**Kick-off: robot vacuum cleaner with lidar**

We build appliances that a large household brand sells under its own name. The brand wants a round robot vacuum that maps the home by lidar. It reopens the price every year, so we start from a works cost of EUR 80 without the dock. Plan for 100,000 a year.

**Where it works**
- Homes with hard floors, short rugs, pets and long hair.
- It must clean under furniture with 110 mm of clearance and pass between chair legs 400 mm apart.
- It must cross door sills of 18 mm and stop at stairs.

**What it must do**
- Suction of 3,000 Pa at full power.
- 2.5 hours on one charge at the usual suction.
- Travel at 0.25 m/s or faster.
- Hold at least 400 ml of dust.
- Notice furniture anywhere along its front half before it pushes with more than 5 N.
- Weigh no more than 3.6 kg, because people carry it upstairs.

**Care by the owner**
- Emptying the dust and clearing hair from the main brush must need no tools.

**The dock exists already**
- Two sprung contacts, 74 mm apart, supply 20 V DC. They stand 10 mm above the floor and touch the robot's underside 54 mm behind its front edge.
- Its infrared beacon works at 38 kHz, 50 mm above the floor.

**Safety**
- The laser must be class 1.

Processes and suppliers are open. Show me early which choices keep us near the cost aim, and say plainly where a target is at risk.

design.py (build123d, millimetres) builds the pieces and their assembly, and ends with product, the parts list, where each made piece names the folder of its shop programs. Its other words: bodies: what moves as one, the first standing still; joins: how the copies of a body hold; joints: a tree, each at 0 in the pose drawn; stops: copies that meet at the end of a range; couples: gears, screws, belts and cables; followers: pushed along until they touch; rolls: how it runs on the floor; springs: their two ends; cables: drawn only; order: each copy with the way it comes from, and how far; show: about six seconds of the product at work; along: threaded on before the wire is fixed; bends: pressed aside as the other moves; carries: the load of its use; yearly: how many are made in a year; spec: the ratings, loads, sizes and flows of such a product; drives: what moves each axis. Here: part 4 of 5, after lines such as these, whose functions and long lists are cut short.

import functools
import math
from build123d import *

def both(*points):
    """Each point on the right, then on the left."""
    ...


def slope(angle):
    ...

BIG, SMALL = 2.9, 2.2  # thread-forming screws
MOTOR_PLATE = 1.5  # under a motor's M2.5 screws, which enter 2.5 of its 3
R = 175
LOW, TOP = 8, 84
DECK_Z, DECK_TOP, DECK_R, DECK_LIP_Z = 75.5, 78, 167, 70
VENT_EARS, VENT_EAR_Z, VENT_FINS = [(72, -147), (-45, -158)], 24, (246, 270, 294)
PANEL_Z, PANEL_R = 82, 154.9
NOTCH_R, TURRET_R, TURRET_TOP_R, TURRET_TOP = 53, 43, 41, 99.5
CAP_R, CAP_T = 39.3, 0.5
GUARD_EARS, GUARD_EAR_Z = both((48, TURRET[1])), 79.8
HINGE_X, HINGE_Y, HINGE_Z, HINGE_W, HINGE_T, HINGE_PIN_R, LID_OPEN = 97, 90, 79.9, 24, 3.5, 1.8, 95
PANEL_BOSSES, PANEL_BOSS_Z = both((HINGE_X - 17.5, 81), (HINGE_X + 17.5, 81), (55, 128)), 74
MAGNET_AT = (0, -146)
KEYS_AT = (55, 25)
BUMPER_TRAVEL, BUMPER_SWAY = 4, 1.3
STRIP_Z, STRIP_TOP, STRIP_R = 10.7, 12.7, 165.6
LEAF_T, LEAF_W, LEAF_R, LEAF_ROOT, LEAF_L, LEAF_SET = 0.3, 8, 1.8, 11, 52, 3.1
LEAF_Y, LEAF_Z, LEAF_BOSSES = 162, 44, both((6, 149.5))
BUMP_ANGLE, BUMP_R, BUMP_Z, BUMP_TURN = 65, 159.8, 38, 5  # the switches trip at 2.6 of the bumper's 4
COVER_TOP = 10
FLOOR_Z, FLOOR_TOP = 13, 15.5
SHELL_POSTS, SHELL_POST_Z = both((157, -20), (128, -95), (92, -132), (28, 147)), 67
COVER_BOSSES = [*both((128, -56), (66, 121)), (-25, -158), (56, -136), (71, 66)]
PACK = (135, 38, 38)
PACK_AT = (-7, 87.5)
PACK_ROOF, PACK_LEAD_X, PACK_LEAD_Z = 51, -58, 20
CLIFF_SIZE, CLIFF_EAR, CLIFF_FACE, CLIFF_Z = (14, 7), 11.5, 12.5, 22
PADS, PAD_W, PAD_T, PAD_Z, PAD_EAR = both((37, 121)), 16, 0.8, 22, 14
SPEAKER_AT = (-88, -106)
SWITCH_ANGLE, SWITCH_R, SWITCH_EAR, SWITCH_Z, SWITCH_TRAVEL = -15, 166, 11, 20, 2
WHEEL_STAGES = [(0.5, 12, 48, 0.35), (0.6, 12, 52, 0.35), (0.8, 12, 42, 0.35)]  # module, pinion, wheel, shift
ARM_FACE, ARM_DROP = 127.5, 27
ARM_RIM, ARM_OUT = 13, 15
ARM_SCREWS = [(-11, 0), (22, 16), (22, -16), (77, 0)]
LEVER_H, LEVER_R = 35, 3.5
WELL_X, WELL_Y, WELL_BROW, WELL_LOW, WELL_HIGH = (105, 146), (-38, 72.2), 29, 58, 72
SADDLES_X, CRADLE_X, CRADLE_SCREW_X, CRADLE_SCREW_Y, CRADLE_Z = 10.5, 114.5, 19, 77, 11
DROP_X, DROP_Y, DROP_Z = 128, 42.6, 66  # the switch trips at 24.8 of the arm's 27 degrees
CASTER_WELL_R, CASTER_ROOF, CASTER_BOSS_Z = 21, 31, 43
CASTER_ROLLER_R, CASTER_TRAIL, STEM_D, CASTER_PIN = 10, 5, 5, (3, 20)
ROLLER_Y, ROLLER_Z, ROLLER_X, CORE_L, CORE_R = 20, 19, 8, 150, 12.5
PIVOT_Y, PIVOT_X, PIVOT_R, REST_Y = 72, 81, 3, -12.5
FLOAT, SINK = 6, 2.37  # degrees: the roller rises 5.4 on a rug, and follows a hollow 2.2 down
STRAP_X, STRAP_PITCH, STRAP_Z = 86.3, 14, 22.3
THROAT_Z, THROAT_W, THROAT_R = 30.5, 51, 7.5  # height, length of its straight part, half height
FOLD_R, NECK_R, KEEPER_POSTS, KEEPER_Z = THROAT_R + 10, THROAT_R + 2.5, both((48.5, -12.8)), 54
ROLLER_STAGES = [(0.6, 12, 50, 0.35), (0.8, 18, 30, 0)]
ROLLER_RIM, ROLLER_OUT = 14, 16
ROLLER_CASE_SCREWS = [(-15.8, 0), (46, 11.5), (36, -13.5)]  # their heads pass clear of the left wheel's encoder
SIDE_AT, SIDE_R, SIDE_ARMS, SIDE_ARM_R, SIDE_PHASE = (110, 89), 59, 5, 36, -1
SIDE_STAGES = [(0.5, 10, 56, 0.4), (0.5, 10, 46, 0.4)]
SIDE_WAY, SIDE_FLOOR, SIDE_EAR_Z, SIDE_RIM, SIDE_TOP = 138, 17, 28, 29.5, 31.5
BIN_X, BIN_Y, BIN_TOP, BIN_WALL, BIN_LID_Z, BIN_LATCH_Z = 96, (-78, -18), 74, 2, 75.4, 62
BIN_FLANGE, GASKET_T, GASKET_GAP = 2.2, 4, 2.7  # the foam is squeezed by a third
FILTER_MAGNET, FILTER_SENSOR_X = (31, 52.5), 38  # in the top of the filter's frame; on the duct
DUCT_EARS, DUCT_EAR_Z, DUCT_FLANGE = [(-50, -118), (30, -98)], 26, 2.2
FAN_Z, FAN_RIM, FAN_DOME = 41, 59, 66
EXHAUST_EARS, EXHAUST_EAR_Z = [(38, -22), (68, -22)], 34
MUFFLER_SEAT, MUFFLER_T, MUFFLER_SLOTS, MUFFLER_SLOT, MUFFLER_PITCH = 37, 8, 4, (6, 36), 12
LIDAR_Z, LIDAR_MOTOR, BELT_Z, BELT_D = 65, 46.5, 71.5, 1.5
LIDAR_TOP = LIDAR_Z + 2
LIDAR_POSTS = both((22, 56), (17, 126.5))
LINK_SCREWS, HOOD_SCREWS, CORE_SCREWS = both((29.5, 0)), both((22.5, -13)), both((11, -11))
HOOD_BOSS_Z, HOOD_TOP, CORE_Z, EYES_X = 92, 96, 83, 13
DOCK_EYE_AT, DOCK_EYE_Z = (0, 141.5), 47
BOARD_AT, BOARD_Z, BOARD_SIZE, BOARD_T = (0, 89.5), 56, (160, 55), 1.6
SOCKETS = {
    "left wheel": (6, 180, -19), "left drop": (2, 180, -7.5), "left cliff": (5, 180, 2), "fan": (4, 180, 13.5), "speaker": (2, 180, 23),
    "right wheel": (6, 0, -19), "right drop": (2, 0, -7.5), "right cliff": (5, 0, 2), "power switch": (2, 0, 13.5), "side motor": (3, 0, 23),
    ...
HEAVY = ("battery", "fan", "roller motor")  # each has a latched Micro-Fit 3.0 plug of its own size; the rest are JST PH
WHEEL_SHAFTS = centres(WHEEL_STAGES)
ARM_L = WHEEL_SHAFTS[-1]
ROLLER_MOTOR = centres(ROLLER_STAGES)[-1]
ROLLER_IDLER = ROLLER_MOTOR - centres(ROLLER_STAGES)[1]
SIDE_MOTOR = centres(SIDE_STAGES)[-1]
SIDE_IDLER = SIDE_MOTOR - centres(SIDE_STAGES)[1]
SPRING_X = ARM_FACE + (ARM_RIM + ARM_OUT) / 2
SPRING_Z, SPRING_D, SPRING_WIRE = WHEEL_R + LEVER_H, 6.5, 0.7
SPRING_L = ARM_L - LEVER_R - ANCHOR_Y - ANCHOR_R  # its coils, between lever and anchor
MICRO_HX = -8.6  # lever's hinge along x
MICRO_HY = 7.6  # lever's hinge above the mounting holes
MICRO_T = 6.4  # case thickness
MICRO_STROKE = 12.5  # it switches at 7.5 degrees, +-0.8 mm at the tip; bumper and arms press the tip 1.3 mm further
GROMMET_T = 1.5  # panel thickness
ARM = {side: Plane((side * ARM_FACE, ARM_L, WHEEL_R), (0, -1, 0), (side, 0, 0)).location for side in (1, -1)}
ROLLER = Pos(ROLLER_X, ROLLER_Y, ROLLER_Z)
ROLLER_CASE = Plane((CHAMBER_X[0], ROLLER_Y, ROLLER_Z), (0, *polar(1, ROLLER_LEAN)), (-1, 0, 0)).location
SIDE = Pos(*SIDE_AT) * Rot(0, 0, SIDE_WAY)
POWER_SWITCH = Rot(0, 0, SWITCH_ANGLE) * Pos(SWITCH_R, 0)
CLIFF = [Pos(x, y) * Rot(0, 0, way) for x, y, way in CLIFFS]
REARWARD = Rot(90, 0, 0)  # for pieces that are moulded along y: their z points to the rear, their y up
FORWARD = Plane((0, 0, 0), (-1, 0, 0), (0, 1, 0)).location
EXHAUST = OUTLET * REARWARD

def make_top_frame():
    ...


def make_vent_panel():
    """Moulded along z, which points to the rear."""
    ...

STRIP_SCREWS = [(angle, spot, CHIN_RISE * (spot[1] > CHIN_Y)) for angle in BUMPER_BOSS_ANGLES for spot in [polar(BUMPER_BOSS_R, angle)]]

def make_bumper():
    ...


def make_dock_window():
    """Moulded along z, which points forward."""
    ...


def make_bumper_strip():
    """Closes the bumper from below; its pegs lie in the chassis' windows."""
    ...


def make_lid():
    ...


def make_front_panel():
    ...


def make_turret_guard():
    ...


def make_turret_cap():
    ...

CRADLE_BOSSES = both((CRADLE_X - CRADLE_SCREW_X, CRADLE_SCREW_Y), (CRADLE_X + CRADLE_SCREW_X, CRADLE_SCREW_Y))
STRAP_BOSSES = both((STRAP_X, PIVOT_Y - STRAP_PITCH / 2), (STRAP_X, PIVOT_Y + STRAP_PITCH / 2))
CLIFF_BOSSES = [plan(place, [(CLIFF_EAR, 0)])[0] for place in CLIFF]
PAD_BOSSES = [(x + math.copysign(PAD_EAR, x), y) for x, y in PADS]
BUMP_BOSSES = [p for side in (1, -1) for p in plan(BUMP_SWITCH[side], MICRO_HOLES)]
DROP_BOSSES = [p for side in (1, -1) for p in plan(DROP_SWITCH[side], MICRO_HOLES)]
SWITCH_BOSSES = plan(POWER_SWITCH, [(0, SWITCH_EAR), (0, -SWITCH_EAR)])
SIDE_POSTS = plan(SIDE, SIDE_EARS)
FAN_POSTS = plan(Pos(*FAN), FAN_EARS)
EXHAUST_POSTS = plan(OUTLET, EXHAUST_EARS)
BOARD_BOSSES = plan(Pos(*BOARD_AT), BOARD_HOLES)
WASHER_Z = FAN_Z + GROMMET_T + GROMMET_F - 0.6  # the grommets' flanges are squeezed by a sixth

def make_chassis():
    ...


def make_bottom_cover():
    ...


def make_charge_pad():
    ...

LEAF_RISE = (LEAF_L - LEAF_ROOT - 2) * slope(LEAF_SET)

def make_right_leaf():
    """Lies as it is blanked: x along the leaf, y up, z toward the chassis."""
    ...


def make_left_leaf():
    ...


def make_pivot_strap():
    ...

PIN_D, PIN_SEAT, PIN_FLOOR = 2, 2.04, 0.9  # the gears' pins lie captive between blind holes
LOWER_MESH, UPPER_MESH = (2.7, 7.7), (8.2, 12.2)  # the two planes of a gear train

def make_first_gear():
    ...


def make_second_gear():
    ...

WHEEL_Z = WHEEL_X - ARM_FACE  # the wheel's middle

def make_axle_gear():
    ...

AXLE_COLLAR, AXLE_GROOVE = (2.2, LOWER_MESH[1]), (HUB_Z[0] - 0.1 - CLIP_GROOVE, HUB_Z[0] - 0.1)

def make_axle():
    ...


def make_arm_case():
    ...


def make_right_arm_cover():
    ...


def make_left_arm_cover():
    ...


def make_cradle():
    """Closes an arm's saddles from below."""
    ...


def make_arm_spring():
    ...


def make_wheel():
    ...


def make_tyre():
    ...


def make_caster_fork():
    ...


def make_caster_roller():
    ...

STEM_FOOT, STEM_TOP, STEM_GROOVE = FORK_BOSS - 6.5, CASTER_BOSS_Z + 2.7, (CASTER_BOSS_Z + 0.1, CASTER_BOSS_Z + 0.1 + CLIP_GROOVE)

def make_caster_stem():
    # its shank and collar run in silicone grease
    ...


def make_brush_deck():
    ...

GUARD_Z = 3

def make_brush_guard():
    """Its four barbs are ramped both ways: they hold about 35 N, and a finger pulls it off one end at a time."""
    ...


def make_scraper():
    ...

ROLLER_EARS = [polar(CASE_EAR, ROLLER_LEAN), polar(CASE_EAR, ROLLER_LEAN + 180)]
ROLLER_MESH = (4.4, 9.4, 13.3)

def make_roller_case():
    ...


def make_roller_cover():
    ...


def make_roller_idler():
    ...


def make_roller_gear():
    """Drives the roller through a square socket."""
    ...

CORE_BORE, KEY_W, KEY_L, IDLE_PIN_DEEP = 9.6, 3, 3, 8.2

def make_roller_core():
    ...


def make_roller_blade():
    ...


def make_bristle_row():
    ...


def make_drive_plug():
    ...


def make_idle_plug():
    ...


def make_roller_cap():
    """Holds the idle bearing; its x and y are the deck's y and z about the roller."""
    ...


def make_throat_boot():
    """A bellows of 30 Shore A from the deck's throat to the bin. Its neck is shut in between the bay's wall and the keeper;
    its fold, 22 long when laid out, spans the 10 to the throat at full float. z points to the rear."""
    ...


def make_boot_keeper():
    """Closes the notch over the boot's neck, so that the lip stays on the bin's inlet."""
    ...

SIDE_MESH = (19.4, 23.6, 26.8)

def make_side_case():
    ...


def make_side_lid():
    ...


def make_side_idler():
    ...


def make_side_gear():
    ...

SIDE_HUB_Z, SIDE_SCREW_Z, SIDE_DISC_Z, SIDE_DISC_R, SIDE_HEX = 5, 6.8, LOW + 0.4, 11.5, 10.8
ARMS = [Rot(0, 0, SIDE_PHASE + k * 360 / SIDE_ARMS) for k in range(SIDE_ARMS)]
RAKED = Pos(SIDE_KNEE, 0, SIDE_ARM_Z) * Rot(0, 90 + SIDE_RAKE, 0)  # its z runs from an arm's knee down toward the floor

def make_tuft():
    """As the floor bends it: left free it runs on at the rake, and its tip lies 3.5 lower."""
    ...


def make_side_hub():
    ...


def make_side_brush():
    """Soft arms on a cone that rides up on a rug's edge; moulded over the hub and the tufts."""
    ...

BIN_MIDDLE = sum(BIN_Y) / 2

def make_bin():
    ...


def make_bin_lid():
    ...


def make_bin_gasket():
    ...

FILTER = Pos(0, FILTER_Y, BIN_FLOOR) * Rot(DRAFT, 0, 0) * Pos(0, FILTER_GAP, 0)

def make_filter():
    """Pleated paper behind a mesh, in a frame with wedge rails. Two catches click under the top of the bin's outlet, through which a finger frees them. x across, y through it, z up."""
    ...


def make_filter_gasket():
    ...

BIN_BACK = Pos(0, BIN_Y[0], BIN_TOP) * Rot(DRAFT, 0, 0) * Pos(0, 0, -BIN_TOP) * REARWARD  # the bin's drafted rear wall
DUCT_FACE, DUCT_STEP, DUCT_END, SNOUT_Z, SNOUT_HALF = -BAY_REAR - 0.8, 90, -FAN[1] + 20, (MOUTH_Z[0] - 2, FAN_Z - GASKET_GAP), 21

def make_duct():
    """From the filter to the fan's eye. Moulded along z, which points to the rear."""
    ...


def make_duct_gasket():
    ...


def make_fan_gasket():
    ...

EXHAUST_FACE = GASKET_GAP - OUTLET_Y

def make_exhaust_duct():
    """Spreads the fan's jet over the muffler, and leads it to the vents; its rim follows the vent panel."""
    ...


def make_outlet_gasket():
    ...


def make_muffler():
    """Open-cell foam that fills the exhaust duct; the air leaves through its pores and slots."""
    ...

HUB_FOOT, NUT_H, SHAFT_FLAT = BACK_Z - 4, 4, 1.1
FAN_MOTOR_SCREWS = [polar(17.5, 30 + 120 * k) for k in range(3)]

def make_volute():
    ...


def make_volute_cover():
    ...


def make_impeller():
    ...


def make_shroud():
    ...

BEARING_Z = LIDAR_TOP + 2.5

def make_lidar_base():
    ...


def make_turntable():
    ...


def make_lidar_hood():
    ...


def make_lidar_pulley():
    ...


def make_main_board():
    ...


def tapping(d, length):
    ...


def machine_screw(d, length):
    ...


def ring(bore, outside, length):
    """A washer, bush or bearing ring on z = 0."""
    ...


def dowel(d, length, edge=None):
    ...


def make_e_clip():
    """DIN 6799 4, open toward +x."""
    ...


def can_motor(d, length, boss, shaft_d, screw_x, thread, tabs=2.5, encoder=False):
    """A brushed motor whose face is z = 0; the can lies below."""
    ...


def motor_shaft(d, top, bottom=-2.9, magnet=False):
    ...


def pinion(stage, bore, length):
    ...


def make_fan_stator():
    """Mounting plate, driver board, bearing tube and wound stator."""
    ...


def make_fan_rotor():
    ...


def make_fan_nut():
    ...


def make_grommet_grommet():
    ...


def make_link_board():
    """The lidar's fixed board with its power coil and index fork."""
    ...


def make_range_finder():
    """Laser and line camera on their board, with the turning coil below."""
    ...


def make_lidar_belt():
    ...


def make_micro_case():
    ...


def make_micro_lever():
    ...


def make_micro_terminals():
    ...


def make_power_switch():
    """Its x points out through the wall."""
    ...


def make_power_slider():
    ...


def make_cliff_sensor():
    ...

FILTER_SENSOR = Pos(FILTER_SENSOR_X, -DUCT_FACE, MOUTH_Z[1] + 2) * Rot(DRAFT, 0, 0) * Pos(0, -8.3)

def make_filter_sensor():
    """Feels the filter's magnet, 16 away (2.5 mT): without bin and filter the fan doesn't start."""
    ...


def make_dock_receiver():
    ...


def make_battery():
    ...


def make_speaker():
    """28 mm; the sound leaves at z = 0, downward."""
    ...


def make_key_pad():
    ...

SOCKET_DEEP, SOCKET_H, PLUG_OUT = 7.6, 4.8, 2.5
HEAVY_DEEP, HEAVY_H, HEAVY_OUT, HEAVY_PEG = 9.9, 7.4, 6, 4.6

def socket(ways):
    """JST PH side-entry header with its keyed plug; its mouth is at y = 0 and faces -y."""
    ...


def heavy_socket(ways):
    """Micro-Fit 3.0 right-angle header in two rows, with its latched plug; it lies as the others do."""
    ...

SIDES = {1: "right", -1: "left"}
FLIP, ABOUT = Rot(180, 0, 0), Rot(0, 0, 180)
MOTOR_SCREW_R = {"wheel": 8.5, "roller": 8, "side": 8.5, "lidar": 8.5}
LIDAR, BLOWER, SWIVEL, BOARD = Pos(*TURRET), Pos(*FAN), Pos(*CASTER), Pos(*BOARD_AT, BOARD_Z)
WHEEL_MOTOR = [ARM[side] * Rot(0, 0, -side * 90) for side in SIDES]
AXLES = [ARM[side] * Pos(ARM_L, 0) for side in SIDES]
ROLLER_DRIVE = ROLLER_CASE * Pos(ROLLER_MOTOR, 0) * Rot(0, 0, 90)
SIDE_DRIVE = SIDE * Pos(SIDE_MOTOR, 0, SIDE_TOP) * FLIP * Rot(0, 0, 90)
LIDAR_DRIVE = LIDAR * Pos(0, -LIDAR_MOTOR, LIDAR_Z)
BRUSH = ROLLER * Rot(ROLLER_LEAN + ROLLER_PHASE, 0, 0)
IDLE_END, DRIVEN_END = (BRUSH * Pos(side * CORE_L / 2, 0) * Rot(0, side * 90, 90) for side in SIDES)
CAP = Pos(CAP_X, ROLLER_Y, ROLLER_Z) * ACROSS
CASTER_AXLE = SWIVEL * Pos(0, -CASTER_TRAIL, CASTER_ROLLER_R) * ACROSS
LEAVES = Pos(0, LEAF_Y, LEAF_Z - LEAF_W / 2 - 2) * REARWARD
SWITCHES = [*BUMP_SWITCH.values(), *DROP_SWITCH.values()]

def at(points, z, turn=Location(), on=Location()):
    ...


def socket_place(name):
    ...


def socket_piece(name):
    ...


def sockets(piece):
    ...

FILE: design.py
# Each kind of screw: what it holds, and where
SCREWS = {
    "Body screw": {
        "top": at(SHELL_POSTS, SHELL_POST_Z - 2, FLIP),
        "bottom cover": at(COVER_BOSSES, FLOOR_Z - 2, FLIP),
        "cradles": at(CRADLE_BOSSES, CRADLE_Z, FLIP),
        "side drive": at(SIDE_POSTS, SIDE_TOP),
        "lidar": at(LIDAR_POSTS, LIDAR_TOP),
        "roller case": at(ROLLER_EARS, 2, on=ROLLER_CASE),
    },
    "Small screw": {
        "right arm": at(ARM_SCREWS, ARM_OUT, on=ARM[1]),
        "left arm": at(ARM_SCREWS, ARM_OUT, on=ARM[-1]),
        "roller cover": at(ROLLER_CASE_SCREWS, ROLLER_OUT, on=ROLLER_CASE),
        "side brush": at([SIDE_AT], SIDE_SCREW_Z, FLIP),
        "fan motor": at(FAN_MOTOR_SCREWS, FAN_DOME + 1.2, on=BLOWER),
        "link board": at(LINK_SCREWS, LIDAR_Z - 1.6, FLIP, LIDAR),
        "range finder": at(CORE_SCREWS, CORE_Z + 1.6, on=LIDAR),
        "hood": at(HOOD_SCREWS, HOOD_BOSS_Z + 1.5, on=LIDAR),
        "turret guard": at(GUARD_EARS, GUARD_EAR_Z),
        "front panel": at(PANEL_BOSSES, PANEL_BOSS_Z - 2, FLIP),
        "strip": [Pos(*spot, STRIP_Z + lift) * FLIP for _, spot, lift in STRIP_SCREWS],
        "straps": at(STRAP_BOSSES, STRAP_Z + 1),
        "sensors": [*at(CLIFF_BOSSES, CLIFF_Z + 1.6), *at(PAD_BOSSES, PAD_Z + PAD_T), *at(SWITCH_BOSSES, SWITCH_Z + 1.2), *at(LEAF_BOSSES, LEAF_Z + LEAF_T)],
        "dock receiver": at([DOCK_EYE_AT], DOCK_EYE_Z + 1.6),
        "duct": at(DUCT_EARS, DUCT_EAR_Z + 1),
        "vent panel": at(VENT_EARS, VENT_EAR_Z + 4),
        "exhaust": at(EXHAUST_POSTS, EXHAUST_EAR_Z + 1),
        "keeper": at(KEEPER_POSTS, KEEPER_Z + 2),
        "fan": at(FAN_POSTS, WASHER_Z + 0.8),
        "board": at(BOARD_BOSSES, BOARD_Z + BOARD_T),
    },
    "Switch screw": {"switches": [*at(BUMP_BOSSES, BUMP_Z + MICRO_T), *at(DROP_BOSSES, DROP_Z + MICRO_T)]},
    "Motor screw": {
        "right motor": at(both((MOTOR_SCREW_R["wheel"], 0)), MOTOR_PLATE, on=WHEEL_MOTOR[0]),
        "left motor": at(both((MOTOR_SCREW_R["wheel"], 0)), MOTOR_PLATE, on=WHEEL_MOTOR[1]),
        "roller motor": at(both((MOTOR_SCREW_R["roller"], 0)), MOTOR_PLATE, on=ROLLER_DRIVE),
        "side motor": at(both((MOTOR_SCREW_R["side"], 0)), MOTOR_PLATE, on=SIDE_DRIVE),
    },
    "Lidar motor screw": {"lidar motor": at(both((MOTOR_SCREW_R["lidar"], 0)), 2, on=LIDAR_DRIVE)},
}


def screw_places(kind):
    return sum(SCREWS[kind].values(), [])


def screws(*jobs):
    """The names of the screws that do these jobs."""
    return [f"{kind}-{k}" for kind, groups in SCREWS.items() for k, job in enumerate((job for job, places in groups.items() for _ in places), 1) if job in jobs]


def copies(places, piece):
    return [place * piece for place in places]


if __name__ == "__main__":
    assembly = Compound(children=[
        Location() * make_chassis(),  # Chassis-1
        Location() * make_bottom_cover(),  # Bottom cover-1
        Location() * make_top_frame(),  # Top frame-1
        REARWARD * make_vent_panel(),  # Vent panel-1
        Location() * make_lid(),  # Lid-1
        Location() * make_front_panel(),  # Front panel-1
        LIDAR * make_turret_guard(),  # Turret guard-1
        LIDAR * Pos(0, 0, TURRET_TOP - CAP_T) * make_turret_cap(),  # Turret cap-1
        *copies([Pos(*MAGNET_AT, DECK_TOP - 3), Pos(*MAGNET_AT, PANEL_Z - 3), FILTER * REARWARD * Pos(*FILTER_MAGNET, -3)], dowel(6, 3, 0.15)),  # Magnet
        Pos(*KEYS_AT, DECK_TOP) * make_key_pad(),  # Key pad-1

        Location() * make_bumper(),  # Bumper-1
        FORWARD * make_dock_window(),  # Dock window-1
        Location() * make_bumper_strip(),  # Bumper strip-1
        LEAVES * make_right_leaf(),  # Right leaf-1
        LEAVES * make_left_leaf(),  # Left leaf-1

        *copies(ARM.values(), make_arm_case()),  # Arm case
        ARM[1] * make_right_arm_cover(),  # Right arm cover-1
        ARM[-1] * make_left_arm_cover(),  # Left arm cover-1
        *copies(at(both((CRADLE_X, 0)), 0), make_cradle()),  # Cradle
        *copies(at(both((SPRING_X, ARM_L - LEVER_R)), SPRING_Z, REARWARD), make_arm_spring()),  # Arm spring
        *copies(WHEEL_MOTOR, can_motor(24.4, 30.8, (7.5, 1.5), 2, MOTOR_SCREW_R["wheel"], 2.5, encoder=True)),  # Wheel motor
        *copies(WHEEL_MOTOR, motor_shaft(2, 8, -36.2, magnet=True)),  # Wheel motor shaft
        *copies([ARM[side] * Pos(0, 0, LOWER_MESH[0]) for side in SIDES], pinion(WHEEL_STAGES[0], 2, 5)),  # Wheel pinion
        *copies([ARM[side] * Pos(WHEEL_SHAFTS[1], 0) for side in SIDES], make_first_gear()),  # First gear
        *copies([ARM[side] * Pos(WHEEL_SHAFTS[2], 0) for side in SIDES], make_second_gear()),  # Second gear
        *copies([*(ARM[side] * Pos(x, 0, PIN_FLOOR) for side in SIDES for x in WHEEL_SHAFTS[1:3]), ROLLER_CASE * Pos(ROLLER_IDLER, 0, PIN_FLOOR)], dowel(PIN_D, 14)),  # Gear pin
        *copies(AXLES, make_axle_gear()),  # Axle gear
        *copies(AXLES, make_axle()),  # Axle
        *copies([place * Pos(0, 0, -4) for place in AXLES], ring(6, 10, 6)),  # Axle bush
        *copies([place * Pos(0, 0, WHEEL_Z) for place in AXLES], make_wheel()),  # Wheel
        *copies([place * Pos(0, 0, WHEEL_Z) for place in AXLES], make_tyre()),  # Tyre
        *copies([*(place * Pos(0, 0, AXLE_GROOVE[0] + 0.025) for place in AXLES), SWIVEL * Pos(0, 0, STEM_GROOVE[0] + 0.025)], make_e_clip()),  # E-clip

        SWIVEL * make_caster_fork(),  # Caster fork-1
        SWIVEL * make_caster_stem(),  # Caster stem-1
        CASTER_AXLE * make_caster_roller(),  # Caster roller-1
        CASTER_AXLE * Pos(0, 0, -CASTER_PIN[1] / 2) * dowel(*CASTER_PIN),  # Caster pin-1

        Location() * make_brush_deck(),  # Brush deck-1
        Location() * make_brush_guard(),  # Brush guard-1
        Pos(ROLLER_X, ROLLER_Y - 16.5, GUARD_Z) * make_scraper(),  # Scraper-1
        Pos(0, 0, THROAT_Z) * REARWARD * make_throat_boot(),  # Throat boot-1
        Location() * make_boot_keeper(),  # Boot keeper-1
        *copies(at(both((STRAP_X, PIVOT_Y)), STRAP_Z, Rot(0, 0, 90)), make_pivot_strap()),  # Pivot strap
        ROLLER_CASE * make_roller_case(),  # Roller case-1
        ROLLER_CASE * make_roller_cover(),  # Roller cover-1
        ROLLER_DRIVE * can_motor(27.7, 37.8, (10, 2), 2.3, MOTOR_SCREW_R["roller"], 2.5, tabs=5),  # Roller motor-1
        ROLLER_DRIVE * motor_shaft(2.3, 12),  # Roller motor shaft-1

        ROLLER_CASE * Pos(ROLLER_MOTOR, 0, ROLLER_MESH[2] - 6) * ABOUT * pinion(ROLLER_STAGES[0], 2.3, 6),  # Roller pinion-1
        ROLLER_CASE * Pos(ROLLER_IDLER, 0) * ABOUT * make_roller_idler(),  # Roller idler-1
        ROLLER_CASE * ABOUT * make_roller_gear(),  # Roller gear-1
        ROLLER_CASE * Pos(0, 0, -2) * ring(12, 14.9, 5),  # Drive bearing inner-1
        ROLLER_CASE * Pos(0, 0, -2) * ring(14.9, 21, 5),  # Drive bearing outer-1
        BRUSH * make_roller_core(),  # Roller core-1
        *copies([BRUSH, BRUSH * FLIP], make_roller_blade()),  # Roller blade
        *copies([BRUSH, BRUSH * FLIP], make_bristle_row()),  # Bristle row
        DRIVEN_END * make_drive_plug(),  # Drive plug-1
        IDLE_END * make_idle_plug(),  # Idle plug-1
        IDLE_END * Pos(0, 0, -IDLE_PIN_DEEP) * dowel(4, 16),  # Roller pin-1
        CAP * Pos(0, 0, 0.5) * ring(4, 5.6, 4),  # Idle bearing inner-1
        CAP * Pos(0, 0, 0.5) * ring(5.6, 9, 4),  # Idle bearing outer-1
        CAP * make_roller_cap(),  # Roller cap-1

        SIDE * make_side_case(),  # Side case-1
        SIDE * make_side_lid(),  # Side lid-1
        SIDE_DRIVE * can_motor(32, 19.5, (6.4, 1.5), 2, MOTOR_SCREW_R["side"], 2.5),  # Side motor-1
        SIDE_DRIVE * motor_shaft(2, 9),  # Side motor shaft-1
        SIDE * Pos(SIDE_MOTOR, 0, SIDE_MESH[2] - 4) * ABOUT * pinion(SIDE_STAGES[0], 2, 4),  # Side pinion-1
        SIDE * Pos(SIDE_IDLER, 0) * ABOUT * make_side_idler(),  # Side idler-1
        SIDE * Pos(SIDE_IDLER, 0, SIDE_FLOOR + 0.1) * dowel(PIN_D, 12),  # Side pin-1
        SIDE * ABOUT * make_side_gear(),  # Side gear-1
        SIDE * Pos(0, 0, SIDE_MESH[0] - 6.2) * ring(8, 12, 6),  # Side bush-1
        Pos(*SIDE_AT) * make_side_brush(),  # Side brush-1
        Pos(*SIDE_AT) * make_side_hub(),  # Side hub-1
        *copies([Pos(*SIDE_AT) * place for place in ARMS], make_tuft()),  # Tuft

        Location() * make_bin(),  # Bin-1
        Location() * make_bin_lid(),  # Bin lid-1
        Pos(0, 0, BIN_LID_Z - 2) * make_bin_gasket(),  # Bin gasket-1
        FILTER * make_filter(),  # Filter-1
        FILTER * REARWARD * make_filter_gasket(),  # Filter gasket-1
        FILTER_SENSOR * make_filter_sensor(),  # Filter sensor-1
        REARWARD * make_duct(),  # Duct-1
        BIN_BACK * Pos(0, 0, GASKET_GAP - GASKET_T) * make_duct_gasket(),  # Duct gasket-1
        BLOWER * Pos(0, 0, SNOUT_Z[1]) * make_fan_gasket(),  # Fan gasket-1
        BLOWER * make_volute(),  # Volute-1
        BLOWER * make_volute_cover(),  # Volute cover-1
        BLOWER * make_impeller(),  # Impeller-1
        BLOWER * make_shroud(),  # Shroud-1
        BLOWER * make_fan_stator(),  # Fan stator-1
        BLOWER * make_fan_rotor(),  # Fan rotor-1
        BLOWER * Pos(0, 0, HUB_FOOT) * FLIP * make_fan_nut(),  # Fan nut-1
        *copies(at(FAN_POSTS, FAN_Z + GROMMET_T), make_grommet_grommet()),  # Grommet
        *copies(at(FAN_POSTS, WASHER_Z), ring(3.2, 9, 0.8)),  # Fan washer
        EXHAUST * make_exhaust_duct(),  # Exhaust duct-1
        EXHAUST * Pos(0, 0, EXHAUST_FACE - GASKET_T) * make_outlet_gasket(),  # Outlet gasket-1
        EXHAUST * Pos(0, 0, MUFFLER_SEAT) * make_muffler(),  # Muffler-1

        LIDAR * make_lidar_base(),  # Lidar base-1
        LIDAR * make_turntable(),  # Turntable-1
        LIDAR * make_lidar_hood(),  # Lidar hood-1
        LIDAR * Pos(0, 0, BEARING_Z) * ring(25, 28.8, 7),  # Lidar bearing inner-1
        LIDAR * Pos(0, 0, BEARING_Z) * ring(28.8, 37, 7),  # Lidar bearing outer-1
        LIDAR * make_link_board(),  # Link board-1
        LIDAR * make_range_finder(),  # Range finder-1
        LIDAR_DRIVE * can_motor(24.4, 12.3, (6, 1.2), 2, MOTOR_SCREW_R["lidar"], 2),  # Lidar motor-1
        LIDAR_DRIVE * motor_shaft(2, 8),  # Lidar motor shaft-1
        LIDAR * Pos(0, -LIDAR_MOTOR) * make_lidar_pulley(),  # Lidar pulley-1
        LIDAR * Pos(0, 0, BELT_Z) * make_lidar_belt(),  # Lidar belt-1

        BOARD * make_main_board(),  # Main board-1
        *copies(map(socket_place, sockets("Socket 2")), socket(2)),  # Socket 2
        *copies(map(socket_place, sockets("Socket 3")), socket(3)),  # Socket 3
        *copies(map(socket_place, sockets("Socket 4")), socket(4)),  # Socket 4
        *copies(map(socket_place, sockets("Socket 5")), socket(5)),  # Socket 5
        *copies(map(socket_place, sockets("Socket 6")), socket(6)),  # Socket 6
        socket_place("lidar") * socket(7),  # Socket 7-1
        socket_place("battery") * heavy_socket(SOCKETS["battery"][0]),  # Battery socket-1
        socket_place("fan") * heavy_socket(SOCKETS["fan"][0]),  # Fan socket-1
        socket_place("roller motor") * heavy_socket(SOCKETS["roller motor"][0]),  # Roller socket-1
        Pos(*PACK_AT, COVER_TOP) * make_battery(),  # Battery-1
        *copies([Pos(*PADS[0], LOW), Pos(*PADS[1], LOW) * ABOUT], make_charge_pad()),  # Charge pad
        *copies(CLIFF, make_cliff_sensor()),  # Cliff sensor
        Pos(*DOCK_EYE_AT, DOCK_EYE_Z) * make_dock_receiver(),  # Dock receiver-1
        Pos(*SPEAKER_AT, FLOOR_TOP + 1) * make_speaker(),  # Loudspeaker-1
        POWER_SWITCH * make_power_switch(),  # Power switch-1
        POWER_SWITCH * Pos(0, SWITCH_TRAVEL / 2) * make_power_slider(),  # Power slider-1
        *copies(SWITCHES, make_micro_case()),  # Switch case
        *copies(SWITCHES, make_micro_lever()),  # Switch lever
        *copies(SWITCHES, make_micro_terminals()),  # Switch terminals

        *copies(screw_places("Body screw"), tapping(BIG, 9.5)),  # Body screw
        *copies(screw_places("Small screw"), tapping(SMALL, 6.5)),  # Small screw
        *copies(screw_places("Switch screw"), tapping(SMALL, 13)),  # Switch screw
        *copies(screw_places("Motor screw"), machine_screw(2.5, 4)),  # Motor screw
        *copies(screw_places("Lidar motor screw"), machine_screw(2, 4)),  # Lidar motor screw
    ])


# ---------------------------------------------------------------- product

UP, DOWN, FRONT, REAR, RIGHT, LEFT = [0, 0, 1], [0, 0, -1], [0, 1, 0], [0, -1, 0], [1, 0, 0], [-1, 0, 0]


def point(place, *local):
    return [round(v, 3) for v in (place * Pos(*(local or (0, 0, 0)))).position]


def heading(place, *local):
    return [round(a - b, 3) for a, b in zip(point(place, *local), point(place))]


def named(piece, count):
    return [f"{piece}-{k}" for k in range(1, count + 1)]


def one(*pieces, k=1):
    return [f"{piece}-{k}" for piece in pieces]


def made(material, finish, *pieces, **more):
    return {piece: {"folder": piece.lower().replace(" ", "_"), "material": material, "finish": finish, **more} for piece in pieces}


def bought(name, material, finish, grams, **more):
    return {"bought": name, "material": material, "finish": finish, "grams": grams, **more}


def motor(use, name, grams, shaft_grams, pinion_grams=None, thread=2.5, pitch=0.45):
    holes = [{"male": False, "d": thread, "pitch": pitch, "from": [x, y, 0], "to": [x, y, -3]} for x, y in both((MOTOR_SCREW_R[use], 0))]
    parts = {"motor": bought(name, "steel", "zinc steel", grams, threads=holes), "motor shaft": bought(name, "steel", "steel", shaft_grams)}
    if pinion_grams:
        parts["pinion"] = bought(name, "brass", "brass", pinion_grams)
    return {f"{use.title()} {part}": entry for part, entry in parts.items()}


MICROSWITCH = "subminiature microswitch with lever, 20 x 10, 5 A, solder"
SLIDE_SWITCH = "slide switch with detent, 30 V 0.5 A"
FAN_MOTOR = "brushless outer-rotor fan motor with driver and ball bearings, 14.4 V 28 W, 22000 rpm"

PIECES = {
    **made("ABS", "white plastic", "Top frame", "Bumper", "Bumper strip"),
    **made("ABS", "#d2d3d6 plastic", "Vent panel"),
    **made("ABS", "#eeeff1 plastic", "Lid", "Front panel"),
    **made("ABS", "#c9cbce paint", "Turret guard"),
    **made("aluminium 5052-H32", "aluminium", "Turret cap"),
    **made("ABS", "#b9bcc0 plastic", "Chassis", "Bottom cover", "Brush guard", "Roller core"),
    **made("ABS", "black plastic", "Brush deck", "Boot keeper", "Side lid", "Duct", "Exhaust duct", "Volute", "Volute cover", "Lidar hood"),
    **made("PC", "#1a1114 plastic", "Dock window"),
    **made("PC", "clear", "Bin", "Bin lid"),
    **made("PC", "black plastic", "Impeller", "Shroud"),
    **made("PA6-GF30", "black plastic", "Arm case", "Right arm cover", "Left arm cover", "Cradle", "Roller case", "Roller cover", "Side case", "Lidar base"),
    **made("PA6", "#e9e2cf plastic", "Second gear", "Roller idler", "Side idler"),
    **made("PA6", "black plastic", "Wheel", "Caster fork"),
    **made("PA6", "#dcdde0 plastic", "Side hub"),
    **made("TPE", "#dcdde0 rubber", "Side brush"),
    **made("acetal (POM)", "black plastic", "Turntable", "Roller cap"),
    **made("acetal (POM)", "white plastic", "First gear", "Axle gear", "Roller gear", "Side gear", "Drive plug", "Idle plug", "Caster roller", "Lidar pulley"),
    **made("rubber NR", "black rubber", "Tyre"),
    **made("rubber EPDM", "grey rubber", "Roller blade", "Scraper"),
    **made("silicone", "grey rubber", "Throat boot"),
    **made("foam", "grey foam", "Bin gasket", "Filter gasket", "Duct gasket", "Fan gasket", "Outlet gasket", "Muffler"),
    **made("cold-heading steel C10C", "zinc steel", "Axle", "Caster stem"),
    **made("galvanised steel DX51D", "zinc steel", "Pivot strap"),
    **made("stainless spring steel 301", "stainless steel", "Right leaf", "Left leaf", flexible=True),
    **made("stainless steel 304", "stainless steel", "Arm spring"),
    **made("brass C260", "nickel", "Charge pad"),
    **made("FR4", "green plastic", "Main board"),
    **motor("wheel", "brushed motor RK-370 with Hall encoder and pinion, 12 V 0.4 A, 6000 rpm", 56, 2.5, 1.2),
    **motor("roller", "brushed motor RS-385 with pinion, 12 V 0.9 A, 9500 rpm", 75, 0.5, 2),
    **motor("side", "brushed motor RF-500 with pinion, 12 V 0.15 A, 5600 rpm", 45, 0.3, 0.7),
    **motor("lidar", "brushed motor RF-300 with knurled shaft, 6 V 0.1 A, 5000 rpm", 22, 0.27, thread=2, pitch=0.4),
    "Fan stator": bought(FAN_MOTOR, "steel", "green plastic", 32),
    "Fan rotor": bought(FAN_MOTOR, "steel", "zinc steel", 15, threads=[{"male": True, "d": 3, "pitch": 0.5, "from": [0, 0, HUB_FOOT - NUT_H - 1], "to": [0, 0, HUB_FOOT + 1.5]}]),
    "Axle bush": bought("sintered bronze bush 6 x 10 x 6", "sintered bronze", "bronze", 2),
    "Side bush": bought("sintered bronze bush 8 x 12 x 6", "sintered bronze", "bronze", 2.5),
    **{f"{use} bearing {part}": {"bought": f"BEARING {size}"} for use, size in (("Drive", 6801), ("Idle", 684), ("Lidar", 6805)) for part in ("inner", "outer")},
    "Lidar belt": bought("round drive belt 1.5 mm, endless, 185 long", "polyurethane", "black rubber", 0.4, flexible=True),
    "Bristle row": bought("nylon bristle strip, 7.2 high", "nylon bristles", "black plastic", 1.5, flexible=True),
    "Tuft": bought("nylon bristle tuft, 2.4 x 29", "nylon bristles", "black plastic", 0.15, flexible=True),
    "Filter": bought("pleated filter E11 with a mesh in front, in an ABS frame with two catches, 110 x 57 x 10", "ABS", "white paper", 18),
    "Filter sensor": bought("reed switch in a flat self-adhesive case, 20 x 8 x 4", "ABS", "black plastic", 1),
    "Grommet": bought("rubber grommet for an 8 mm hole, 8 x 5, 1.5 mm panel", "rubber", "black rubber", 0.5, flexible=True),
    "Battery": bought("lithium-ion pack 4S2P 18650, 14.4 V 5.2 Ah, with protection and thermistor", "lithium-ion cells", "blue plastic", 400),
    "Range finder": bought("laser triangulation range finder, class 1, 5 V 0.2 A, with power coil", "FR4", "black plastic", 18),
    "Link board": bought("lidar link module with power coil, light receiver and index fork, 5 V 0.3 A", "FR4", "green plastic", 14),
    "Cliff sensor": bought("infrared cliff sensor 3.3 V 20 mA", "PC", "black plastic", 2),
    "Dock receiver": bought("twin infrared receiver 38 kHz, 3.3 V", "PC", "black plastic", 3),
    "Key pad": bought("membrane key pad, 2 keys and a lamp, self-adhesive", "PET", "light grey plastic", 2),
    "Loudspeaker": bought("voice loudspeaker 28 mm, 8 ohm 0.5 W", "steel", "zinc steel", 5),
    "Switch case": bought(MICROSWITCH, "pbt", "black plastic", 1.3),
    "Switch terminals": bought(MICROSWITCH, "brass", "silver-plated", 0.28),
    "Switch lever": bought(MICROSWITCH, "stainless steel 301", "stainless steel", 0.15),
    "Power switch": bought(SLIDE_SWITCH, "PA6", "black plastic", 2),
    "Power slider": bought(SLIDE_SWITCH, "PA6", "black plastic", 0.3),
    **{f"Socket {ways}": bought(f"JST PH side-entry header with plug, {ways} ways, 2 A a pin", "PA6", "white plastic", 0.15 * ways) for ways in (2, 3, 4, 5, 6, 7)},
    **{socket_piece(name): bought(f"Micro-Fit 3.0 right-angle header with plug, {SOCKETS[name][0]} ways, 7 A a pin", "PA6", "black plastic", 0.5 * SOCKETS[name][0]) for name in HEAVY},
    "Fan washer": bought("large or penny washer ISO7093 M3, 9 x 0.8, zinc steel", "steel", "zinc steel", 0.35),
    **{piece: {"bought": size} for piece, size in {
        "Magnet": "MAGNET 6x3", "Fan nut": "ISO10511 M3", "E-clip": "DIN6799 4", "Gear pin": "ISO2338 2x14", "Side pin": "ISO2338 2x12", "Roller pin": "ISO2338 4x16", "Caster pin": "ISO2338 3x20",
        "Body screw": "TAPPING 2.9x9.5", "Small screw": "TAPPING 2.2x6.5", "Switch screw": "TAPPING 2.2x13", "Motor screw": "ISO7045 M2.5x4", "Lidar motor screw": "ISO7045 M2x4",  # the motors' screws have a locking patch
    }.items()},
}

SOCKET_COPIES = [copy for piece in dict.fromkeys(map(socket_piece, SOCKETS)) for copy in named(piece, len(sockets(piece)))]

BODIES = {
    "frame": ["Chassis-1"],
    "bumper": [*one("Bumper", "Dock window", "Bumper strip"), *screws("strip")],
    "lid": ["Lid-1", "Magnet-2"],
    "bin": [*one("Bin", "Bin lid", "Bin gasket", "Filter", "Filter gasket"), "Magnet-3"],
    "caster fork": [*one("Caster fork", "Caster stem", "Caster pin"), "E-clip-3"],
    "caster roller": ["Caster roller-1"],
    "deck": [*one("Brush deck", "Brush guard", "Scraper", "Roller case", "Roller cover", "Roller motor", "Drive bearing outer", "Idle bearing outer", "Roller cap"), "Gear pin-5", *screws("roller case", "roller cover", "roller motor")],
    "roller": [*one("Roller core", "Drive plug", "Idle plug", "Roller pin", "Idle bearing inner", "Roller gear", "Drive bearing inner"), *named("Roller blade", 2), *named("Bristle row", 2)],
    "roller idler": ["Roller idler-1"],
    "roller rotor": one("Roller motor shaft", "Roller pinion"),
    "side brush": [*one("Side gear", "Side hub", "Side brush"), *named("Tuft", SIDE_ARMS), *screws("side brush")],
    "side idler": ["Side idler-1"],
    "side rotor": one("Side motor shaft", "Side pinion"),
    "fan": one("Fan rotor", "Impeller", "Shroud", "Fan nut"),
    "lidar": [*one("Turntable", "Lidar hood", "Range finder", "Lidar bearing outer"), *screws("range finder", "hood")],
    "lidar rotor": one("Lidar motor shaft", "Lidar pulley"),
    "power switch": ["Power slider-1"],
}

JOINS = [
    *([f"{a}-1", f"{b}-1", how] for a, b, how in (
        ("Turret cap", "Turret guard", "glue"), ("Key pad", "Top frame", "glue"), ("Magnet", "Top frame", "glue"), ("Dock window", "Bumper", "weld"), ("Loudspeaker", "Chassis", "glue"),
        ("Caster stem", "Caster fork", "press"), ("Caster pin", "Caster fork", "snap"),
        ("Brush guard", "Brush deck", "snap"), ("Scraper", "Brush guard", "glue"), ("Drive bearing outer", "Roller case", "press"), ("Roller gear", "Drive bearing inner", "press"),
        ("Drive plug", "Roller core", "press"), ("Idle plug", "Roller core", "press"), ("Roller pin", "Idle plug", "press"),
        ("Idle bearing inner", "Roller pin", "press"), ("Idle bearing outer", "Roller cap", "press"),
        ("Side bush", "Side case", "press"), ("Side brush", "Side hub", "overmould"),
        ("Bin lid", "Bin", "snap"), ("Bin gasket", "Bin lid", "glue"), ("Duct gasket", "Duct", "glue"), ("Fan gasket", "Duct", "glue"), ("Filter gasket", "Filter", "glue"), ("Filter", "Bin", "snap"),
        ("Filter sensor", "Duct", "glue"), ("Outlet gasket", "Exhaust duct", "glue"), ("Muffler", "Exhaust duct", "glue"),
        ("Volute cover", "Volute", "weld"), ("Shroud", "Impeller", "weld"),  # ultrasonic, as is the dock window; drawn with the energy directors melted
        ("Lidar bearing inner", "Lidar base", "snap"), ("Lidar bearing outer", "Turntable", "snap"), ("Lidar pulley", "Lidar motor shaft", "press"),  # both rings are pressed as well
    )),
    ["Magnet-2", "Lid-1", "glue"], ["Magnet-3", "Filter-1", "glue"], ["E-clip-3", "Caster stem-1", "snap"],
    *([copy, "Roller core-1", "glue"] for copy in named("Roller blade", 2) + named("Bristle row", 2)),
    *(["Side brush-1", copy, "overmould"] for copy in named("Tuft", SIDE_ARMS)),
    *([copy, "Volute-1", "snap"] for copy in named("Grommet", 3)),
    *([copy, "Main board-1", "solder"] for copy in SOCKET_COPIES),
]


def hinge(name, on, place, axis=None, moves=None, **more):
    return {"name": name, "type": "hinge", "on": on, "moves": moves or name, "at": point(place), "axis": axis or heading(place, 0, 0, 1), **more}


def gear_train(joints, gears, stages):
    """The couples of a train, given from the motor to the output."""
    return [{"follows": joints[k], "drive": joints[k + 1], "ratio": -wheel / pinion, "between": gears[k:k + 2]} for k, (_, pinion, wheel, _) in enumerate(stages)]


JOINTS = [
    {"name": "bumper", "type": "slide", "on": "frame", "moves": "bumper", "at": [0, R, LEAF_Z], "axis": REAR, "range": [0, BUMPER_TRAVEL]},  # it also sways sideways
    hinge("lid", "frame", Pos(0, HINGE_Y, HINGE_Z), LEFT, range=[0, LID_OPEN], holds_by="hand"),
    {"name": "bin", "type": "slide", "on": "frame", "moves": "bin", "at": [0, BIN_MIDDLE, BIN_TOP], "axis": UP, "range": [0, TOP - FLOOR_TOP], "comes_out": True, "holds_by": "hand", "after": {"lid": LID_OPEN}},
    {"name": "power switch", "type": "slide", "on": "frame", "moves": "power switch", "at": point(POWER_SWITCH, 3, 0, LOW + 2), "axis": heading(POWER_SWITCH, 0, -1, 0), "range": [0, SWITCH_TRAVEL], "holds_by": one("Power slider", "Power switch")},
    hinge("caster swivel", "frame", SWIVEL * Pos(0, 0, CASTER_ROOF), moves="caster fork"),
    hinge("caster roller", "caster fork", CASTER_AXLE),
    hinge("deck", "frame", Pos(0, PIVOT_Y, ROLLER_Z), LEFT, range=[-SINK, FLOAT], lifted=True),
    hinge("roller", "deck", ROLLER, LEFT),  # its underside sweeps rearward, onto the scraper
    hinge("roller idler", "deck", ROLLER_CASE * Pos(ROLLER_IDLER, 0, ROLLER_MESH[1]), LEFT),
    hinge("roller rotor", "deck", ROLLER_DRIVE, LEFT),
    hinge("side brush", "frame", SIDE * Pos(0, 0, SIDE_FLOOR)),
    hinge("side idler", "frame", SIDE * Pos(SIDE_IDLER, 0, SIDE_MESH[1])),
    hinge("side rotor", "frame", SIDE_DRIVE, UP),
    hinge("fan", "frame", BLOWER * Pos(0, 0, FAN_RIM), DOWN),
    hinge("lidar", "frame", LIDAR * Pos(0, 0, BELT_Z)),
    hinge("lidar rotor", "frame", LIDAR_DRIVE),
]
STOPS = [
    *({"joint": "bumper", "at": end, "between": one("Bumper strip", "Chassis")} for end in (0, BUMPER_TRAVEL)),
    *({"joint": "power switch", "at": end, "between": one("Power slider", "Power switch")} for end in (0, SWITCH_TRAVEL)),
    {"joint": "lid", "at": 0, "between": one("Lid", "Top frame")}, {"joint": "lid", "at": LID_OPEN, "between": one("Lid", "Front panel")},
    {"joint": "bin", "at": 0, "between": one("Bin", "Chassis")},
    {"joint": "deck", "at": -SINK, "between": one("Brush deck", "Chassis")}, {"joint": "deck", "at": FLOAT, "between": one("Roller case", "Top frame")},
]
COUPLES = [
    *gear_train(["roller rotor", "roller idler", "roller"], one("Roller pinion", "Roller idler", "Roller gear"), ROLLER_STAGES),
    *gear_train(["side rotor", "side idler", "side brush"], one("Side pinion", "Side idler", "Side gear"), SIDE_STAGES),
    {"follows": "lidar rotor", "drive": "lidar", "between": one("Lidar pulley", "Turntable"), "belt": "Lidar belt-1"},
]
DRIVES = [
    {"joint": "roller", "by": one("Roller motor", "Roller motor shaft"), "rated": 0.045, "peak": 0.13, "speed": 7200},  # the peak is that of the 2 A cut-off
    {"joint": "side brush", "by": one("Side motor", "Side motor shaft"), "rated": 0.025, "peak": 0.12, "speed": 1200},
    {"joint": "fan", "by": one("Fan stator", "Fan rotor"), "rated": 0.0095, "peak": 0.02, "speed": 132000},  # 69 m/s at the rim: 3100 Pa shut, 9 l/s open
    {"joint": "lidar", "by": one("Lidar motor", "Lidar motor shaft"), "rated": 0.0025, "peak": 0.012, "speed": 1800},
]
SPRINGS, FOLLOWERS = [], []

for k, (side, name) in enumerate(SIDES.items(), 1):
    arm, wheel, cover, pins = f"{name} arm", f"{name} wheel", f"{name.title()} arm cover-1", [f"Gear pin-{2 * k - 1}", f"Gear pin-{2 * k}"]
    train = [f"{name} rotor", f"{name} first gear", f"{name} second gear", wheel]
    members = [one("Wheel motor shaft", "Wheel pinion", k=k), one("First gear", k=k), one("Second gear", k=k), one("Axle", "Axle gear", "Wheel", "Tyre", "E-clip", k=k)]
    BODIES.update({arm: [*one("Arm case", "Wheel motor", "Axle bush", k=k), cover, *pins, *screws(arm, f"{name} motor")], **dict(zip(train, members))})
    JOINS += [[*one(a, b, k=k), how] for a, b, how in (("Axle bush", "Arm case", "press"), ("Axle gear", "Axle", "press"), ("Wheel", "Axle", "press"), ("Tyre", "Wheel", "overmould"), ("E-clip", "Axle", "snap"))]
    JOINTS += [hinge(arm, "frame", ARM[side], RIGHT, range=[0, ARM_DROP], lifted=True), *(hinge(joint, arm, ARM[side] * Pos(x, 0), LEFT) for joint, x in zip(train, WHEEL_SHAFTS))]
    STOPS += [{"joint": arm, "at": 0, "between": [f"Arm case-{k}", "Chassis-1"]}, {"joint": arm, "at": ARM_DROP, "between": [cover, "Chassis-1"]}]
    COUPLES += gear_train(train, one("Wheel pinion", "First gear", "Second gear", "Axle gear", k=k), WHEEL_STAGES)
    DRIVES += [{"joint": wheel, "by": one("Wheel motor", "Wheel motor shaft", k=k), "rated": 0.15, "peak": 0.6, "speed": 492}]
    SPRINGS += [
        {"copy": f"Arm spring-{k}", "from": ["frame", [side * SPRING_X, ARM_L - LEVER_R - SPRING_L, SPRING_Z]], "to": [arm, [side * SPRING_X, ARM_L - LEVER_R, SPRING_Z]]},
        {"copy": f"{name.title()} leaf-1", "from": ["frame", point(LEAVES, side * LEAF_ROOT, 0, 0)], "to": ["bumper", point(LEAVES, side * LEAF_L, 0, -LEAF_RISE)]},
    ]
    for n, use, presser in ((k, "bump", "Bumper-1"), (k + 2, "drop", cover)):
        lever, place = f"{name} {use} switch", SWITCHES[n - 1]
        BODIES[lever] = [f"Switch lever-{n}"]
        JOINTS += [hinge(lever, "frame", place * Pos(MICRO_HX, MICRO_HY, MICRO_T / 2), heading(place, 0, 0, -1), range=[0, MICRO_STROKE])]
        FOLLOWERS += [{"joint": lever, "between": [f"Switch lever-{n}", presser], "toward": -1}]


def put(what, way=None, travel=30, **more):
    return {"put": [what] if isinstance(what, str) else what, **({"from": way, "travel": travel} if way else {}), **more}


def group(name, *steps):
    return {"group": name, "steps": list(steps)}


def wheel_module(k, side):
    name, out, inward = SIDES[side], [side, 0, 0], [-side, 0, 0]
    return [
        group(f"{name} wheel", put(f"Wheel-{k}"), put(f"Tyre-{k}", out)),  # the tyre is moulded onto it
        group(
            f"{name} module", put(f"Arm case-{k}"), put([f"Axle bush-{k}", f"Gear pin-{2 * k - 1}", f"Gear pin-{2 * k}"], out), put(one("Wheel motor", "Wheel motor shaft", "Wheel pinion", k=k), inward, 40),
            put(screws(f"{name} motor"), out), put(f"First gear-{k}", out), put(f"Axle-{k}", out, 40), put(f"Axle gear-{k}", out), put(f"Second gear-{k}", out),
            put(f"{name.title()} arm cover-1", out), put(screws(f"{name} arm"), out), put(f"@{name} wheel", inward), put(f"E-clip-{k}", FRONT, 8),
        ),
    ]


ORDER = [
    *wheel_module(1, 1), *wheel_module(2, -1),
    group("caster", put("Caster fork-1"), put("Caster stem-1", UP)),
    group("caster roller", put("Caster roller-1"), put("Caster pin-1", RIGHT)),
    group(
        "deck", put("Roller case-1"), put([*one("Drive bearing inner", "Drive bearing outer")], LEFT), put("Gear pin-5", LEFT), put("Roller gear-1", LEFT), put(one("Roller motor", "Roller motor shaft", "Roller pinion"), RIGHT),
        put(screws("roller motor"), LEFT), put("Roller idler-1", LEFT), put("Roller cover-1", LEFT), put(screws("roller cover"), LEFT),
        put("Brush deck-1", RIGHT, 60), put(screws("roller case"), LEFT), put("Throat boot-1", REAR),
    ),
    group(
        "roller", put("Roller core-1"), *(put(f"Roller blade-{k}", heading(BRUSH, 0, 0, way), 12) for k, way in ((1, 1), (2, -1))), *(put(f"Bristle row-{k}", heading(BRUSH, 0, way, 0), 12) for k, way in ((1, 1), (2, -1))),
        put("Drive plug-1", LEFT), put("Idle plug-1", RIGHT), put("Roller pin-1", RIGHT), put(one("Idle bearing inner", "Idle bearing outer"), RIGHT), put("Roller cap-1", RIGHT),
    ),
    group("guard", put("Brush guard-1"), put("Scraper-1", DOWN)),
    group("side motor", put("Side lid-1"), put(one("Side motor", "Side motor shaft", "Side pinion"), UP), put(screws("side motor"), DOWN)),
    group("side gears", put("Side case-1"), put(one("Side bush", "Side pin"), UP), put("Side gear-1", UP), put("Side idler-1", UP)),
    group("side brush", put("Side brush-1"), put("Side hub-1", UP), *(put(f"Tuft-{k}", heading(place * RAKED, 0, 0, 1)) for k, place in enumerate(ARMS, 1))),  # hub and tufts lie in the mould
    group("duct", put("Duct-1"), put("Duct gasket-1", FRONT), put(one("Fan gasket", "Filter sensor"), UP)),
    group("exhaust", put("Exhaust duct-1"), put("Outlet gasket-1", heading(EXHAUST, 0, 0, -1)), put("Muffler-1", heading(EXHAUST, 0, 0, 1))),
    group("impeller", put("Impeller-1"), put("Shroud-1", DOWN)),
    group(
        "fan", put("Volute cover-1"), put(one("Fan stator", "Fan rotor"), UP), put(screws("fan motor"), UP), put("@impeller", DOWN), put("Fan nut-1", DOWN),
        put("Volute-1", DOWN), put(named("Grommet", 3), DOWN),
    ),
    group(
        "lidar", put("Lidar base-1"), put(one("Lidar motor", "Lidar motor shaft"), DOWN), put([*screws("lidar motor"), "Lidar pulley-1"], UP),
        put(one("Lidar bearing inner", "Lidar bearing outer"), UP), put("Turntable-1", UP), put("Lidar belt-1", in_place="wound"),  # stretched over the turntable, before the index fork is there
        put("Link board-1", DOWN), put(screws("link board"), DOWN), put("Range finder-1", UP), put(screws("range finder"), UP),
        put("Lidar hood-1", UP), put(screws("hood"), UP),
    ),
    group("board", put("Main board-1"), put(SOCKET_COPIES, UP)),
    group("lid", put("Lid-1"), put("Magnet-2", DOWN)),
    group(
        "top", put("Top frame-1"), put(one("Magnet", "Key pad", "Turret guard"), UP), put([*screws("turret guard"), "Turret cap-1"], UP), put("@lid", UP), put("Front panel-1", UP), put(screws("front panel"), DOWN),
    ),
    group("bumper", put("Bumper-1"), put("Dock window-1", REAR)),
    group("bin lid", put("Bin lid-1"), put("Bin gasket-1", DOWN)),
    group("filter", put("Filter-1"), put("Magnet-3", REAR), put("Filter gasket-1", REAR)),
    group("bin", put("Bin-1"), put("@filter", UP, 65), put("@bin lid", UP)),

    put("Chassis-1"), put("@caster", DOWN, 40), put("E-clip-3", LEFT, 8),
    put("@right module", DOWN, 70), put("@left module", DOWN, 70), put(named("Cradle", 2), DOWN), put(screws("cradles"), DOWN), put(named("Arm spring", 2), UP),
    put("@deck", UP, 75), put(named("Pivot strap", 2), UP, 60), put(screws("straps"), UP), put("Boot keeper-1", UP, 40), put(screws("keeper"), UP),
    put("@side gears", UP, 70), put("@side motor", UP, 60), put(screws("side drive"), UP),
    put([*named("Cliff sensor", 6), *named("Charge pad", 2), *one("Right leaf", "Left leaf", "Loudspeaker")], UP, 70), put(one("Power switch", "Power slider"), UP, 70), put(screws("sensors"), UP),
    put("Dock receiver-1", UP), put(screws("dock receiver"), UP),
    *(put(one("Switch case", "Switch lever", "Switch terminals", k=k), UP) for k in range(1, 5)), put(screws("switches"), UP),
    put("@duct", UP, 65), put(screws("duct"), UP), put("@exhaust", UP, 60), put(screws("exhaust"), UP), put("Vent panel-1", UP, 70), put(screws("vent panel"), UP),
    put("@fan", UP, 40), put(named("Fan washer", 3), UP), put(screws("fan"), UP),
    put("@board", UP), put(screws("board"), UP), put("@lidar", UP), put(screws("lidar"), UP),
    put("@bin", UP, 70), put("@top", UP, 95), put(screws("top"), DOWN, 65),
    put("@bumper", FRONT, 180), put("Bumper strip-1", DOWN), put(screws("strip"), DOWN),
    put("Battery-1", DOWN, 50), put("Bottom cover-1", DOWN), put(screws("bottom cover"), DOWN),
    put("@roller", path=[[5.2, 0, 0], [0, 0, -45]]), put("@guard", DOWN), put("@caster roller", DOWN), put("@side brush", DOWN), put(screws("side brush"), DOWN),
]


def core(d, colour, path, to):
    """A cable along these corners, each bent at three to four diameters."""
    ways = [(b - a).normalized() for a, b in zip(path, path[1:])]
    through = [(path[0], ways[0])]
    for corner, before, after in zip(path[1:], ways, ways[1:]):
        reach = 4 * d * slope(before.get_angle(after) / 2)
        through += [(corner - before * reach, before), (corner + after * reach, after)]
    through += [(path[-1], ways[-1])]
    through = [here for here, after in zip(through, through[1:]) if (after[0] - here[0]).dot(here[1]) > 0.3] + through[-1:]
    bodies = ["frame"] * (len(through) - 1) + [to]
    return {"d": d, "finish": f"{colour} plastic", "through": [[body, [round(v, 2) for v in p], [round(v, 3) for v in way]] for body, (p, way) in zip(bodies, through)]}


def plug(name, aside=0):
    """Where a lead leaves its plug on the main board."""
    return point(socket_place(name), aside, -HEAVY_OUT if name in HEAVY else -PLUG_OUT, SOCKET_H / 2)


def lead(name, d, *corners, tails=((), ()), to="frame", colours=("red", "black"), aside=0):
    """The way out and the way back from a socket of the main board: side by side along the corners, then each along its tail."""
    path = [Vector(p) for p in (plug(name, aside), *corners)]
    ways = [(b - a).normalized() for a, b in zip(path, path[1:])]
    across = [Vector(heading(socket_place(name), d / 2 + 0.05, 0, 0))]
    for before, after in zip(ways, ways[1:] + ways[-1:]):
        across += [across[-1] - before * (across[-1].dot(before + after) / before.dot(before + after))]
    return [core(d, colour, [*(p + step * way for p, step in zip(path, across)), *map(Vector, tail)], to) for way, colour, tail in zip((1, -1), colours, tails)]


LEAD_Z = BOARD_Z + BOARD_T + SOCKET_H / 2
SIGNAL = ("white", "grey")
REAR_CLIFF_LEAD = [(153.5, 20, CLIFF_Z + 4), (153.5, 20, 40), (149.75, 2, 40), (149.75, -46, 40), (115, -94, 40), (115, -111, 40), (115, -111, CLIFF_Z + 4)]  # from a side sensor, between wheel well and shell post, to the rear one
PACK_LEAD = [(-55.5, 132, LEAD_Z), (PACK_LEAD_X, 130, PACK_LEAD_Z), (PACK_LEAD_X, PACK_AT[1] + PACK[1] / 2 + PLUG_OUT, PACK_LEAD_Z)]
DROP_TAILS = [[(-14.35, -6), (-8.25, -6)], [(-15.65, -10.2), (-4, -10.2), (0.8, -9.3)]]  # to a drop switch's terminals, in its own frame


def over_well(side, y, level):
    """From a side socket at y, under the drop switch and along the wheel well's roof, on level 0, 1 or 2."""
    z = WELL_LOW + 3 + 1.7 * level
    onward = [(135, 30), (135, -48)] if level else [(141, 24)]
    return [(side * 113, y, LEAD_Z - 0.5), *((side * x, y, z) for x, y in [(119, y - 6), (119, 60), (DROP_X, 51), (DROP_X, 37), *onward])]


def drop_to(place, *local):
    """Comes down from above onto a point of a unit."""
    x, y, z = point(place, *local)
    return [(x, y, z + 9), (x, y, z)]
